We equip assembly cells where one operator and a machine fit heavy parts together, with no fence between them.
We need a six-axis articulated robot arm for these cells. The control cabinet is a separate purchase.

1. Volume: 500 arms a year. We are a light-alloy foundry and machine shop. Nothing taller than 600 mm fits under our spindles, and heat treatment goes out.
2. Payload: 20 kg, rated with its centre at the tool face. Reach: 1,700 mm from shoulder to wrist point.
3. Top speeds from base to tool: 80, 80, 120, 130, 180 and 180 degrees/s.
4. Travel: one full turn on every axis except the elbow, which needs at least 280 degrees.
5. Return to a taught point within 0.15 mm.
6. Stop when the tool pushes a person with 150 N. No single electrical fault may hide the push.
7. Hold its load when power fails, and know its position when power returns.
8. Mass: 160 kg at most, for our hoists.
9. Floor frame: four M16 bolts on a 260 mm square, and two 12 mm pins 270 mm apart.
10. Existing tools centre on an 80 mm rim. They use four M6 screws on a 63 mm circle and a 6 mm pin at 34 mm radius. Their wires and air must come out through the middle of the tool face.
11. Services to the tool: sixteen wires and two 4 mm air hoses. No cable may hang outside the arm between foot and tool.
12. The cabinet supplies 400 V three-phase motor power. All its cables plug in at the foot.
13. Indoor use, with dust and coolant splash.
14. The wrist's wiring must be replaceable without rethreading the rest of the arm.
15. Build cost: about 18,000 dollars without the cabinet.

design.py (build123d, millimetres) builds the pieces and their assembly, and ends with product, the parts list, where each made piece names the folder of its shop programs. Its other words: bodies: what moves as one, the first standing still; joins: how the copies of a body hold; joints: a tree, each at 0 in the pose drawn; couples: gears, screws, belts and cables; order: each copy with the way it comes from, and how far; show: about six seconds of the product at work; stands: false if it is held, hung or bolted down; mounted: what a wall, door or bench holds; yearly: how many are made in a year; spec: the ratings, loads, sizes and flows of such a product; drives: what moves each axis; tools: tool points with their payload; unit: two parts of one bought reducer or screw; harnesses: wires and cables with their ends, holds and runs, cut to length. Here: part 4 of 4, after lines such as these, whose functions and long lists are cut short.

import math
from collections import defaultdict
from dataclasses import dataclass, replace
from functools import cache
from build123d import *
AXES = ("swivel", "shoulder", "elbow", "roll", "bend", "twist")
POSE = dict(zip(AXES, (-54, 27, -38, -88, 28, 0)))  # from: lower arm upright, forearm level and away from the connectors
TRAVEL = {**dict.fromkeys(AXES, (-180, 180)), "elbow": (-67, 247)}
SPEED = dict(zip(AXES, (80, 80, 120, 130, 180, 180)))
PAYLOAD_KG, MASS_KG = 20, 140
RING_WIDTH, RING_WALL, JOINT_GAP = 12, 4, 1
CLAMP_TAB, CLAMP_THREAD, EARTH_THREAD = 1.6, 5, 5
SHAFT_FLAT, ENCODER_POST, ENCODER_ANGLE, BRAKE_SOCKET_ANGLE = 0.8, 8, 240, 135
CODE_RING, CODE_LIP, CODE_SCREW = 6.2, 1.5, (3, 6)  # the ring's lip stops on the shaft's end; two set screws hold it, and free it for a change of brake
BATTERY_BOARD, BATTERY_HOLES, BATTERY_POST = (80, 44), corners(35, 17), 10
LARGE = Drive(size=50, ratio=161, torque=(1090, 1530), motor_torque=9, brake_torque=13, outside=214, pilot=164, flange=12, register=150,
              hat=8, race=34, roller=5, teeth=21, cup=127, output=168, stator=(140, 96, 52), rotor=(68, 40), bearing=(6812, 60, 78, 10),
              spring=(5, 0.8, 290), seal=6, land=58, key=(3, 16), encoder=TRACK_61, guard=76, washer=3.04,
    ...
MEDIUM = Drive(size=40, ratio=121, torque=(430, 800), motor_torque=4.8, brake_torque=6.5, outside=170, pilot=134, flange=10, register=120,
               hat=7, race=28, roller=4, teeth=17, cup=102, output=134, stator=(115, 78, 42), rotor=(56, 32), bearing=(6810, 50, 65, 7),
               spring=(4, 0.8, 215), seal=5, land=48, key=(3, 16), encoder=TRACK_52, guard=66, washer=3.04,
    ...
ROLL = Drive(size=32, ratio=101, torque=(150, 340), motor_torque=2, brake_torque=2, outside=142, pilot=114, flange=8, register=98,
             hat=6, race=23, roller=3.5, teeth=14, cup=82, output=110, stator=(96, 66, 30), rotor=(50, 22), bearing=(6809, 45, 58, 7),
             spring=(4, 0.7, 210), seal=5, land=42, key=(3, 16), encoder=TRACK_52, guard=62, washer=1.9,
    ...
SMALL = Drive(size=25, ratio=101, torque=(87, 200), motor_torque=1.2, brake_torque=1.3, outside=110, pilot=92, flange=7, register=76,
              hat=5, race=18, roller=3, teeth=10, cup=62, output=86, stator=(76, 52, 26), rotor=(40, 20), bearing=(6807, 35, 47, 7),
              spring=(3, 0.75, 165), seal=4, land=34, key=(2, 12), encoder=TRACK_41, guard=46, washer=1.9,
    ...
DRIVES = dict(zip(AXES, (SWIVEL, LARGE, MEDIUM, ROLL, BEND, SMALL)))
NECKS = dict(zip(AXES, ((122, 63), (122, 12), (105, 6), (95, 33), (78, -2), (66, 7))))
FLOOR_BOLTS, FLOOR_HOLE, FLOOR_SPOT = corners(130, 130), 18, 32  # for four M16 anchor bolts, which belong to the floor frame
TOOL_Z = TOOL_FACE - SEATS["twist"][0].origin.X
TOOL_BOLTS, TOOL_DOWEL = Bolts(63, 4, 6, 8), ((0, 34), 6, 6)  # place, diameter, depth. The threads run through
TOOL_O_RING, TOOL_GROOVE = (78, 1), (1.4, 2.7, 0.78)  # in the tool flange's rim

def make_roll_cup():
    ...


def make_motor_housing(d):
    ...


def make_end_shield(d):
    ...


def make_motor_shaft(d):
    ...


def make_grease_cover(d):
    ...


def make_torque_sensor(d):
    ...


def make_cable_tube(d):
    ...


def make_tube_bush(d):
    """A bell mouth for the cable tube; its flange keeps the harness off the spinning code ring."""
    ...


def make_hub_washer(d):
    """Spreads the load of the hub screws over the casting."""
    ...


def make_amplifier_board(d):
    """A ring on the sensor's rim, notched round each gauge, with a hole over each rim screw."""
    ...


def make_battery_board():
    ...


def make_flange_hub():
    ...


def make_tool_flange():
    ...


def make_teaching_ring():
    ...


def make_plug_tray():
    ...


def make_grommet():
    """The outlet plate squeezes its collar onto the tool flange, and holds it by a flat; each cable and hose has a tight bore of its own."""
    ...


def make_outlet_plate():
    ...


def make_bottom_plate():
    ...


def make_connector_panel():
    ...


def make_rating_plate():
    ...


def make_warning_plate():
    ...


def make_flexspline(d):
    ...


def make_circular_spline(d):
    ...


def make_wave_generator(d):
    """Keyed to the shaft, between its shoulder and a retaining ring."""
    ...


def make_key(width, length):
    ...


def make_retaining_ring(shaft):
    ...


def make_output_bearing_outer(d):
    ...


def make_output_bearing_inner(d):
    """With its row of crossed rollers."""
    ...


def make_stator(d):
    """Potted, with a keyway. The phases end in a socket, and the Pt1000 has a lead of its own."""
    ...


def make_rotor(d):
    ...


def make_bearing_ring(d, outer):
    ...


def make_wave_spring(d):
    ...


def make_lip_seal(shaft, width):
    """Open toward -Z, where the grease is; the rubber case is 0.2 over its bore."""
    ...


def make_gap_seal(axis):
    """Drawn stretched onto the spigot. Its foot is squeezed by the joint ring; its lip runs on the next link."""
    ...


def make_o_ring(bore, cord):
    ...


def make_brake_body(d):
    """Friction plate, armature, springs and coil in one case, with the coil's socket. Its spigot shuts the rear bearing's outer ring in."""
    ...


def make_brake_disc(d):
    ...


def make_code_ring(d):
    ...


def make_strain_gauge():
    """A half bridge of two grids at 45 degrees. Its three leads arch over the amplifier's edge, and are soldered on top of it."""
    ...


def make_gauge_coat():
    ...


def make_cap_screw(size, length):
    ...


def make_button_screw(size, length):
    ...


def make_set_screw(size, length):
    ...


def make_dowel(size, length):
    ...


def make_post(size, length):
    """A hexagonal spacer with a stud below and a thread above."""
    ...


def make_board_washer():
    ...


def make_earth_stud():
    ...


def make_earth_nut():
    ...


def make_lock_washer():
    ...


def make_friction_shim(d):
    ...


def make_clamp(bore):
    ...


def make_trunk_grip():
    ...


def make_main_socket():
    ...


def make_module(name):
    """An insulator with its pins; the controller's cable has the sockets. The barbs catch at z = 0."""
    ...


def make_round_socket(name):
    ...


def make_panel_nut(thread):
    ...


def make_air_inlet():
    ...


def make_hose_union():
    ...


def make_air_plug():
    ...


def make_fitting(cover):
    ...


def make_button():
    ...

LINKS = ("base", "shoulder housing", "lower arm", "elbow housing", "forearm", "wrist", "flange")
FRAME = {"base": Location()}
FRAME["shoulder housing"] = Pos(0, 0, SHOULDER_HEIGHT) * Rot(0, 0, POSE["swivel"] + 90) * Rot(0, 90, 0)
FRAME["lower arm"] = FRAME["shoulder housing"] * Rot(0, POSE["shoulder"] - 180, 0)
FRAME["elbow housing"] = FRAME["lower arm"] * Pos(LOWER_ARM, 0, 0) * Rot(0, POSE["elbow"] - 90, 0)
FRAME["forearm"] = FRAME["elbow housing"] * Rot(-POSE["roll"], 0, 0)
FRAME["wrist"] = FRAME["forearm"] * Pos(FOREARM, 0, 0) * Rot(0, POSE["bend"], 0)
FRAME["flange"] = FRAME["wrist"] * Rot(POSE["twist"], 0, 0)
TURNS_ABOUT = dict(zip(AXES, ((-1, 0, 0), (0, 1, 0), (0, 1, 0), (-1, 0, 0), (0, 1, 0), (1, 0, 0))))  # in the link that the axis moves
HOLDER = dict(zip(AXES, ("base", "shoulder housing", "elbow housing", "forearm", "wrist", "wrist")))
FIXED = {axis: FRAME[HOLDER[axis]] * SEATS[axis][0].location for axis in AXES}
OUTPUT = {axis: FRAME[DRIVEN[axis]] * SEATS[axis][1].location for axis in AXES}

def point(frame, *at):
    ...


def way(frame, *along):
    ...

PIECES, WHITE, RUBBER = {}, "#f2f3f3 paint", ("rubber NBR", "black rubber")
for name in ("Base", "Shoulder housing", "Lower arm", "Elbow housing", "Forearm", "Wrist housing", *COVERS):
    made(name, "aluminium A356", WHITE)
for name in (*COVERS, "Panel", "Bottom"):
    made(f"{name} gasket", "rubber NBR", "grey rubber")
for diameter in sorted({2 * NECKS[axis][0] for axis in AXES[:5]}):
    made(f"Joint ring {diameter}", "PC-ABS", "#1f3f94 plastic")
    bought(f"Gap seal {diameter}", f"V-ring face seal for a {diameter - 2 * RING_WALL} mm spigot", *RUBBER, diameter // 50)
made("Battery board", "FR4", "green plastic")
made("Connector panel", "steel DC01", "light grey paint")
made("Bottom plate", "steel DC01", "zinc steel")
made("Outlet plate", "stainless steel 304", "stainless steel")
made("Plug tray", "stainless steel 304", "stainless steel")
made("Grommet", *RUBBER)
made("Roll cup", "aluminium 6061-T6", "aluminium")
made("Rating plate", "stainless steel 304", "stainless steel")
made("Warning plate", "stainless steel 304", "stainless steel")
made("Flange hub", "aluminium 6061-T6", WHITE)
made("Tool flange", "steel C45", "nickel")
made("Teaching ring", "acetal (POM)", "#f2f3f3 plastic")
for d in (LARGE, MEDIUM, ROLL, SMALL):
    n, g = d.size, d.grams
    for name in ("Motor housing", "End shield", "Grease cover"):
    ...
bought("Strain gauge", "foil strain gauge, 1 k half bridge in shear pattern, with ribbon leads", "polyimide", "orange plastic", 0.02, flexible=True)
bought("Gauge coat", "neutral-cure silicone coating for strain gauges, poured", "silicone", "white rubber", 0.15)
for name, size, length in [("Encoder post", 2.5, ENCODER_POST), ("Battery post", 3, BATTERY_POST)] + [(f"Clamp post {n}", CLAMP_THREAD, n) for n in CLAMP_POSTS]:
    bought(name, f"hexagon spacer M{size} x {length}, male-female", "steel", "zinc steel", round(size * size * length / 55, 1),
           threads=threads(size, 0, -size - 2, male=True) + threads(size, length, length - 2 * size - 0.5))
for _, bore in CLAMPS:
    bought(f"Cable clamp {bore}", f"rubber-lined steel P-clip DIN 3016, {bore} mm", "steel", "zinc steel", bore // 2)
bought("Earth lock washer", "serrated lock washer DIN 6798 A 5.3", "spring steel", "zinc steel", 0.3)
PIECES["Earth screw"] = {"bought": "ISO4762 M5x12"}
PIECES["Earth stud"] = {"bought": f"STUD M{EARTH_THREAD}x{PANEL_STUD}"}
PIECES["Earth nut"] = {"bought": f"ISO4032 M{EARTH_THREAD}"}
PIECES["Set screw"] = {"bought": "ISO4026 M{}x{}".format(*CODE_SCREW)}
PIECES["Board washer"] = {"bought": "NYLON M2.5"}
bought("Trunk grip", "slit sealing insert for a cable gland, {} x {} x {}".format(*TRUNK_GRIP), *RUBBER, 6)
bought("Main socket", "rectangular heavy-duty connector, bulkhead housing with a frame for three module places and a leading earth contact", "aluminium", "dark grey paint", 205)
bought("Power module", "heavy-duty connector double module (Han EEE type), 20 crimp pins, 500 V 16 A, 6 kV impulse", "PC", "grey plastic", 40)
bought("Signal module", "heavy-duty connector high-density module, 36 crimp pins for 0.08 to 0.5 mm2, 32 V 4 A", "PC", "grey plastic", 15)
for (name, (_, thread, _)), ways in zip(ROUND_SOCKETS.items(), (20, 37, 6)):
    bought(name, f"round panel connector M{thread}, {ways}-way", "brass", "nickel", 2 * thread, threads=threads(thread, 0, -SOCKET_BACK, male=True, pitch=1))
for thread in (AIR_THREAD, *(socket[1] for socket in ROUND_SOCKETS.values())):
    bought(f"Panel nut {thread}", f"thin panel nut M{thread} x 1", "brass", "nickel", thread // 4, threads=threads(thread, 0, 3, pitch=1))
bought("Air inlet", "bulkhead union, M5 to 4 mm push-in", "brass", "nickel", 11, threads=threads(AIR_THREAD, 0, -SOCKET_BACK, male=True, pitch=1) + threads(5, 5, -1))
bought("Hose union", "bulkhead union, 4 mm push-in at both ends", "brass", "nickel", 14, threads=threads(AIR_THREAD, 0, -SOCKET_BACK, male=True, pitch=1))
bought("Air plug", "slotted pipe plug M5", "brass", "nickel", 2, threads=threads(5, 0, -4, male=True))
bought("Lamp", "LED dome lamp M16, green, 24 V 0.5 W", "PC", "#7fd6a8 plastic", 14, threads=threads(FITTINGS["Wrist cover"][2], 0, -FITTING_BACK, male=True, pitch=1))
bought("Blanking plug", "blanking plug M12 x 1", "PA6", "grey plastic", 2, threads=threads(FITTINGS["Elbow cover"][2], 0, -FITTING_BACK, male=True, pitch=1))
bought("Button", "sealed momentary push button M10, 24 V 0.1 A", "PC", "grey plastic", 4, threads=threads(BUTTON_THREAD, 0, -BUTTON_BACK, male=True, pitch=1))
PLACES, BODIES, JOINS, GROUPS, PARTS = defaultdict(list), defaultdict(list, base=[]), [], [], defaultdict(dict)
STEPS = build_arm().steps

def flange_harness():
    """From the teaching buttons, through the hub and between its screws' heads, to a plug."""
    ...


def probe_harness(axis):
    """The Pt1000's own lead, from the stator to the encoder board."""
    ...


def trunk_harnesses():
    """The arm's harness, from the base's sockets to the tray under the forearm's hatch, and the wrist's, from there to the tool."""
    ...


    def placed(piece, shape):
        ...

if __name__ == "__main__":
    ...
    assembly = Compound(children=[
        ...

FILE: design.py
        *placed("Amplifier board 50", make_amplifier_board(LARGE)),  # Amplifier board 50
        *placed("Amplifier board 40", make_amplifier_board(MEDIUM)),  # Amplifier board 40
        *placed("Amplifier board 32", make_amplifier_board(ROLL)),  # Amplifier board 32
        *placed("Amplifier board 25", make_amplifier_board(SMALL)),  # Amplifier board 25
        *placed("Battery board", make_battery_board()),  # Battery board
        *placed("Connector panel", make_connector_panel()),  # Connector panel
        *placed("Bottom plate", make_bottom_plate()),  # Bottom plate
        *placed("Outlet plate", make_outlet_plate()),  # Outlet plate
        *placed("Rating plate", make_rating_plate()),  # Rating plate
        *placed("Warning plate", make_warning_plate()),  # Warning plate
        *placed("Hub washer 50", make_hub_washer(LARGE)),  # Hub washer 50
        *placed("Hub washer 40", make_hub_washer(MEDIUM)),  # Hub washer 40
        *placed("Hub washer 32", make_hub_washer(ROLL)),  # Hub washer 32
        *placed("Hub washer 25", make_hub_washer(SMALL)),  # Hub washer 25
        *placed("Roll cup", make_roll_cup()),  # Roll cup
        *placed("Plug tray", make_plug_tray()),  # Plug tray
        *placed("Flange hub", make_flange_hub()),  # Flange hub
        *placed("Tool flange", make_tool_flange()),  # Tool flange
        *placed("Teaching ring", make_teaching_ring()),  # Teaching ring
        *placed("Motor housing 50", make_motor_housing(LARGE)),  # Motor housing 50
        *placed("End shield 50", make_end_shield(LARGE)),  # End shield 50
        *placed("Grease cover 50", make_grease_cover(LARGE)),  # Grease cover 50
        *placed("Motor shaft 50", make_motor_shaft(LARGE)),  # Motor shaft 50
        *placed("Torque sensor 50", make_torque_sensor(LARGE)),  # Torque sensor 50
        *placed("Cable tube 50", make_cable_tube(LARGE)),  # Cable tube 50
        *placed("Motor housing 40", make_motor_housing(MEDIUM)),  # Motor housing 40
        *placed("End shield 40", make_end_shield(MEDIUM)),  # End shield 40
        *placed("Grease cover 40", make_grease_cover(MEDIUM)),  # Grease cover 40
        *placed("Motor shaft 40", make_motor_shaft(MEDIUM)),  # Motor shaft 40
        *placed("Torque sensor 40", make_torque_sensor(MEDIUM)),  # Torque sensor 40
        *placed("Cable tube 40", make_cable_tube(MEDIUM)),  # Cable tube 40
        *placed("Motor housing 25", make_motor_housing(SMALL)),  # Motor housing 25
        *placed("Motor housing 32", make_motor_housing(ROLL)),  # Motor housing 32
        *placed("End shield 25", make_end_shield(SMALL)),  # End shield 25
        *placed("End shield 32", make_end_shield(ROLL)),  # End shield 32
        *placed("Grease cover 25", make_grease_cover(SMALL)),  # Grease cover 25
        *placed("Grease cover 32", make_grease_cover(ROLL)),  # Grease cover 32
        *placed("Motor shaft 25", make_motor_shaft(SMALL)),  # Motor shaft 25
        *placed("Motor shaft 32", make_motor_shaft(ROLL)),  # Motor shaft 32
        *placed("Torque sensor 25", make_torque_sensor(SMALL)),  # Torque sensor 25
        *placed("Torque sensor 32", make_torque_sensor(ROLL)),  # Torque sensor 32
        *placed("Cable tube 25", make_cable_tube(SMALL)),  # Cable tube 25
        *placed("Cable tube 32", make_cable_tube(ROLL)),  # Cable tube 32
        *placed("Air inlet", make_air_inlet()),  # Air inlet
        *placed("Air plug", make_air_plug()),  # Air plug
        *placed("Battery post", make_post(3, BATTERY_POST)),  # Battery post
        *placed("Bearing inner ring 25", make_bearing_ring(SMALL, outer=False)),  # Bearing inner ring 25
        *placed("Bearing inner ring 32", make_bearing_ring(ROLL, outer=False)),  # Bearing inner ring 32
        *placed("Bearing inner ring 40", make_bearing_ring(MEDIUM, outer=False)),  # Bearing inner ring 40
        *placed("Bearing inner ring 50", make_bearing_ring(LARGE, outer=False)),  # Bearing inner ring 50
        *placed("Bearing outer ring 25", make_bearing_ring(SMALL, outer=True)),  # Bearing outer ring 25
        *placed("Bearing outer ring 32", make_bearing_ring(ROLL, outer=True)),  # Bearing outer ring 32
        *placed("Bearing outer ring 40", make_bearing_ring(MEDIUM, outer=True)),  # Bearing outer ring 40
        *placed("Bearing outer ring 50", make_bearing_ring(LARGE, outer=True)),  # Bearing outer ring 50
        *placed("Blanking plug", make_fitting("Elbow cover")),  # Blanking plug
        *placed("Board washer", make_board_washer()),  # Board washer
        *placed("Earth stud", make_earth_stud()),  # Earth stud
        *placed("Earth nut", make_earth_nut()),  # Earth nut
        *placed("Earth lock washer", make_lock_washer()),  # Earth lock washer
        *placed("Earth screw", make_cap_screw(5, 12)),  # Earth screw
        *placed("Brake body 25", make_brake_body(SMALL)),  # Brake body 25
        *placed("Brake body 32", make_brake_body(ROLL)),  # Brake body 32
        *placed("Brake body 40", make_brake_body(MEDIUM)),  # Brake body 40
        *placed("Brake body 50", make_brake_body(LARGE)),  # Brake body 50
        *placed("Brake disc 25", make_brake_disc(SMALL)),  # Brake disc 25
        *placed("Brake disc 32", make_brake_disc(ROLL)),  # Brake disc 32
        *placed("Brake disc 40", make_brake_disc(MEDIUM)),  # Brake disc 40
        *placed("Brake disc 50", make_brake_disc(LARGE)),  # Brake disc 50
        *placed("Button", make_button()),  # Button
        *placed("Button screw M3x5", make_button_screw(3, 5)),  # Button screw M3x5
        *placed("Button screw M3x8", make_button_screw(3, 8)),  # Button screw M3x8
        *placed("Button screw M4x10", make_button_screw(4, 10)),  # Button screw M4x10
        *placed("Button screw M4x12", make_button_screw(4, 12)),  # Button screw M4x12
        *placed("Cable clamp 13", make_clamp(13)),  # Cable clamp 13
        *placed("Cable clamp 16", make_clamp(16)),  # Cable clamp 16
        *placed("Cable clamp 18", make_clamp(18)),  # Cable clamp 18
        *placed("Circular spline 25", make_circular_spline(SMALL)),  # Circular spline 25
        *placed("Circular spline 32", make_circular_spline(ROLL)),  # Circular spline 32
        *placed("Circular spline 40", make_circular_spline(MEDIUM)),  # Circular spline 40
        *placed("Circular spline 50", make_circular_spline(LARGE)),  # Circular spline 50
        *placed("Clamp post 15", make_post(CLAMP_THREAD, 15)),  # Clamp post 15
        *placed("Clamp post 30", make_post(CLAMP_THREAD, 30)),  # Clamp post 30
        *placed("Clamp post 40", make_post(CLAMP_THREAD, 40)),  # Clamp post 40
        *placed("Clamp post 80", make_post(CLAMP_THREAD, 80)),  # Clamp post 80
        *placed("Clamp post 100", make_post(CLAMP_THREAD, 100)),  # Clamp post 100
        *placed("Clamp post 110", make_post(CLAMP_THREAD, 110)),  # Clamp post 110
        *placed("Clamp post 140", make_post(CLAMP_THREAD, 140)),  # Clamp post 140
        *placed("Code ring 25", make_code_ring(SMALL)),  # Code ring 25
        *placed("Code ring 32", make_code_ring(ROLL)),  # Code ring 32
        *placed("Code ring 40", make_code_ring(MEDIUM)),  # Code ring 40
        *placed("Code ring 50", make_code_ring(LARGE)),  # Code ring 50
        *placed("Dowel 3x10", make_dowel(3, 10)),  # Dowel 3x10
        *placed("Dowel 4x10", make_dowel(4, 10)),  # Dowel 4x10
        *placed("Dowel 5x12", make_dowel(5, 12)),  # Dowel 5x12
        *placed("Dowel 6x16", make_dowel(6, 16)),  # Dowel 6x16
        *placed("Dowel 8x20", make_dowel(8, 20)),  # Dowel 8x20
        *placed("Encoder post", make_post(2.5, ENCODER_POST)),  # Encoder post
        *placed("Flange seal", make_lip_seal(2 * (NECKS["twist"][0] - RING_WALL), RING_WALL)),  # Flange seal
        *placed("Flexspline 25", make_flexspline(SMALL)),  # Flexspline 25
        *placed("Flexspline 32", make_flexspline(ROLL)),  # Flexspline 32
        *placed("Flexspline 40", make_flexspline(MEDIUM)),  # Flexspline 40
        *placed("Flexspline 50", make_flexspline(LARGE)),  # Flexspline 50
        *placed("Friction shim 40", make_friction_shim(MEDIUM)),  # Friction shim 40
        *placed("Friction shim 50", make_friction_shim(LARGE)),  # Friction shim 50
        *placed("Gap seal 156", make_gap_seal("bend")),  # Gap seal 156
        *placed("Gap seal 190", make_gap_seal("roll")),  # Gap seal 190
        *placed("Gap seal 210", make_gap_seal("elbow")),  # Gap seal 210
        *placed("Gap seal 244", make_gap_seal("swivel")),  # Gap seal 244
        *placed("Gauge coat", make_gauge_coat()),  # Gauge coat
        *placed("Grommet", make_grommet()),  # Grommet
        *placed("Hose union", make_hose_union()),  # Hose union
        *placed("Key 2x12", make_key(*SMALL.key)),  # Key 2x12
        *placed("Key 3x16", make_key(*LARGE.key)),  # Key 3x16
        *placed("Lamp", make_fitting("Wrist cover")),  # Lamp
        *placed("Main socket", make_main_socket()),  # Main socket
        *placed("Motor seal 25", make_lip_seal(SMALL.land, SMALL.seal)),  # Motor seal 25
        *placed("Motor seal 32", make_lip_seal(ROLL.land, ROLL.seal)),  # Motor seal 32
        *placed("Motor seal 40", make_lip_seal(MEDIUM.land, MEDIUM.seal)),  # Motor seal 40
        *placed("Motor seal 50", make_lip_seal(LARGE.land, LARGE.seal)),  # Motor seal 50
        *placed("O ring 105x1.5", make_o_ring(105, 1.5)),  # O ring 105x1.5
        *placed("O ring 124x1.5", make_o_ring(124, 1.5)),  # O ring 124x1.5
        *placed("O ring 130x2", make_o_ring(130, 2)),  # O ring 130x2
        *placed("O ring 154x2", make_o_ring(154, 2)),  # O ring 154x2
        *placed("O ring 65x1", make_o_ring(65, 1)),  # O ring 65x1
        *placed("O ring 78x1", make_o_ring(*TOOL_O_RING)),  # O ring 78x1
        *placed("O ring 80x1", make_o_ring(80, 1)),  # O ring 80x1
        *placed("O ring 85x1.5", make_o_ring(85, 1.5)),  # O ring 85x1.5
        *placed("O ring 102x1.5", make_o_ring(102, 1.5)),  # O ring 102x1.5
        *placed("Output bearing inner 25", make_output_bearing_inner(SMALL)),  # Output bearing inner 25
        *placed("Output bearing inner 32", make_output_bearing_inner(ROLL)),  # Output bearing inner 32
        *placed("Output bearing inner 40", make_output_bearing_inner(MEDIUM)),  # Output bearing inner 40
        *placed("Output bearing inner 50", make_output_bearing_inner(LARGE)),  # Output bearing inner 50
        *placed("Output bearing outer 25", make_output_bearing_outer(SMALL)),  # Output bearing outer 25
        *placed("Output bearing outer 32", make_output_bearing_outer(ROLL)),  # Output bearing outer 32
        *placed("Output bearing outer 40", make_output_bearing_outer(MEDIUM)),  # Output bearing outer 40
        *placed("Output bearing outer 50", make_output_bearing_outer(LARGE)),  # Output bearing outer 50
        *placed("Output seal 25", make_lip_seal(SMALL.nose, SMALL.seal)),  # Output seal 25
        *placed("Output seal 32", make_lip_seal(ROLL.nose, ROLL.seal)),  # Output seal 32
        *placed("Output seal 40", make_lip_seal(MEDIUM.nose, MEDIUM.seal)),  # Output seal 40
        *placed("Output seal 50", make_lip_seal(LARGE.nose, LARGE.seal)),  # Output seal 50
        *placed("Panel nut 10", make_panel_nut(10)),  # Panel nut 10
        *placed("Panel nut 16", make_panel_nut(16)),  # Panel nut 16
        *placed("Panel nut 21", make_panel_nut(21)),  # Panel nut 21
        *placed("Panel nut 27", make_panel_nut(27)),  # Panel nut 27
        *placed("Power module", make_module("Power module")),  # Power module
        *placed("Retaining ring 32", make_retaining_ring(32)),  # Retaining ring 32
        *placed("Retaining ring 35", make_retaining_ring(35)),  # Retaining ring 35
        *placed("Retaining ring 40", make_retaining_ring(40)),  # Retaining ring 40
        *placed("Retaining ring 45", make_retaining_ring(45)),  # Retaining ring 45
        *placed("Retaining ring 50", make_retaining_ring(50)),  # Retaining ring 50
        *placed("Retaining ring 55", make_retaining_ring(55)),  # Retaining ring 55
        *placed("Retaining ring 60", make_retaining_ring(60)),  # Retaining ring 60
        *placed("Rotor 25", make_rotor(SMALL)),  # Rotor 25
        *placed("Rotor 32", make_rotor(ROLL)),  # Rotor 32
        *placed("Rotor 40", make_rotor(MEDIUM)),  # Rotor 40
        *placed("Rotor 50", make_rotor(LARGE)),  # Rotor 50
        *placed("Screw M10x35", make_cap_screw(10, 35)),  # Screw M10x35
        *placed("Screw M10x45", make_cap_screw(10, 45)),  # Screw M10x45
        *placed("Screw M2.5x6", make_cap_screw(2.5, 6)),  # Screw M2.5x6
        *placed("Screw M3x16", make_cap_screw(3, 16)),  # Screw M3x16
        *placed("Screw M3x25", make_cap_screw(3, 25)),  # Screw M3x25
        *placed("Screw M3x8", make_cap_screw(3, 8)),  # Screw M3x8
        *placed("Screw M4x16", make_cap_screw(4, 16)),  # Screw M4x16
        *placed("Screw M4x25", make_cap_screw(4, 25)),  # Screw M4x25
        *placed("Screw M4x30", make_cap_screw(4, 30)),  # Screw M4x30
        *placed("Screw M4x40", make_cap_screw(4, 40)),  # Screw M4x40
        *placed("Screw M5x10", make_cap_screw(5, 10)),  # Screw M5x10
        *placed("Screw M5x16", make_cap_screw(5, 16)),  # Screw M5x16
        *placed("Screw M5x20", make_cap_screw(5, 20)),  # Screw M5x20
        *placed("Screw M5x25", make_cap_screw(5, 25)),  # Screw M5x25
        *placed("Screw M5x35", make_cap_screw(5, 35)),  # Screw M5x35
        *placed("Screw M5x50", make_cap_screw(5, 50)),  # Screw M5x50
        *placed("Screw M6x35", make_cap_screw(6, 35)),  # Screw M6x35
        *placed("Screw M6x40", make_cap_screw(6, 40)),  # Screw M6x40
        *placed("Screw M6x60", make_cap_screw(6, 60)),  # Screw M6x60

        *placed("Screw M8x30", make_cap_screw(8, 30)),  # Screw M8x30
        *placed("Screw M8x50", make_cap_screw(8, 50)),  # Screw M8x50
        *placed("Screw M8x70", make_cap_screw(8, 70)),  # Screw M8x70
        *placed("Sensor socket", make_round_socket("Sensor socket")),  # Sensor socket
        *placed("Set screw", make_set_screw(*CODE_SCREW)),  # Set screw
        *placed("Signal module", make_module("Signal module")),  # Signal module
        *placed("Signal socket", make_round_socket("Signal socket")),  # Signal socket
        *placed("Stator 25", make_stator(SMALL)),  # Stator 25
        *placed("Stator 32", make_stator(ROLL)),  # Stator 32
        *placed("Stator 40", make_stator(MEDIUM)),  # Stator 40
        *placed("Stator 50", make_stator(LARGE)),  # Stator 50
        *placed("Strain gauge", make_strain_gauge()),  # Strain gauge
        *placed("Trunk grip", make_trunk_grip()),  # Trunk grip
        *placed("Tube bush 25", make_tube_bush(SMALL)),  # Tube bush 25
        *placed("Tube bush 32", make_tube_bush(ROLL)),  # Tube bush 32
        *placed("Tube bush 40", make_tube_bush(MEDIUM)),  # Tube bush 40
        *placed("Tube bush 50", make_tube_bush(LARGE)),  # Tube bush 50
        *placed("User socket", make_round_socket("User socket")),  # User socket
        *placed("Wave generator 25", make_wave_generator(SMALL)),  # Wave generator 25
        *placed("Wave generator 32", make_wave_generator(ROLL)),  # Wave generator 32
        *placed("Wave generator 40", make_wave_generator(MEDIUM)),  # Wave generator 40
        *placed("Wave generator 50", make_wave_generator(LARGE)),  # Wave generator 50
        *placed("Wave spring 25", make_wave_spring(SMALL)),  # Wave spring 25
        *placed("Wave spring 32", make_wave_spring(ROLL)),  # Wave spring 32
        *placed("Wave spring 40", make_wave_spring(MEDIUM)),  # Wave spring 40
        *placed("Wave spring 50", make_wave_spring(LARGE)),  # Wave spring 50
    ])

JOINTS = [{"name": axis, "type": "hinge", "on": on, "moves": moves, "at": point(FIXED[axis], 0, 0, DRIVES[axis].z_heads), "axis": way(FRAME[moves], *TURNS_ABOUT[axis]),
           "range": [end - POSE[axis] for end in TRAVEL[axis]]} for axis, on, moves in zip(AXES, LINKS, LINKS[1:])]
ROTORS = [{"name": f"{axis} rotor", "type": "hinge", "on": HOLDER[axis], "moves": f"{axis} rotor", "at": point(FIXED[axis], 0, 0, 0), "axis": joint["axis"]}
          for axis, joint in zip(AXES, JOINTS)]

product = {
    "name": "Six-axis collaborative robot arm",
    "yearly": 500,
    "pieces": PIECES,
    "bodies": BODIES,
    "joins": JOINS,
    "joints": JOINTS + ROTORS,
    # a rotor turns with its joint where the motor sits in the nearer link, and against it where the motor rides along
    "couples": [{"follows": f"{axis} rotor", "drive": axis, "ratio": DRIVES[axis].ratio * (1 if HOLDER[axis] == on else -1),
                 "between": [PARTS[axis]["wave"], PARTS[axis][moves]], "unit": True} for axis, on, moves in zip(AXES, LINKS, LINKS[1:])],
    "drives": [{"joint": axis, "by": [PARTS[axis]["stator"], PARTS[axis]["rotor"]], "rated": d.torque[0], "peak": d.torque[1], "speed": SPEED[axis], "brake": True}
               for axis, d in DRIVES.items()],
    "tools": [{"on": "Tool flange-1", "at": point(OUTPUT["twist"], 0, 0, TOOL_Z), "payload_kg": PAYLOAD_KG}],
    "order": GROUPS + STEPS,
    "harnesses": [*map(probe_harness, AXES), flange_harness(), *trunk_harnesses()],
    "show": [{"move": dict(zip(AXES, angles)), "seconds": seconds} for angles, seconds in (
        ((-20, -57, 23, 88, -73, -90), 1.2), ((-20, -27, 33, 88, -113, -90), 0.8), ((70, -27, 33, 88, -113, 95), 1.9), ((70, -62, 30, 88, -75, 95), 0.8), ((0,) * 6, 1.6))],
    "stands": False,
    "mounted": ["Base-1"],
    "spec": {"grams": 1000 * MASS_KG, "volts": 400, "mates": [["Tool flange-1", f"PCD {TOOL_BOLTS.circle}"], ["Base-1", f"holes {2 * FLOOR_BOLTS[0][0]}"]]},
}
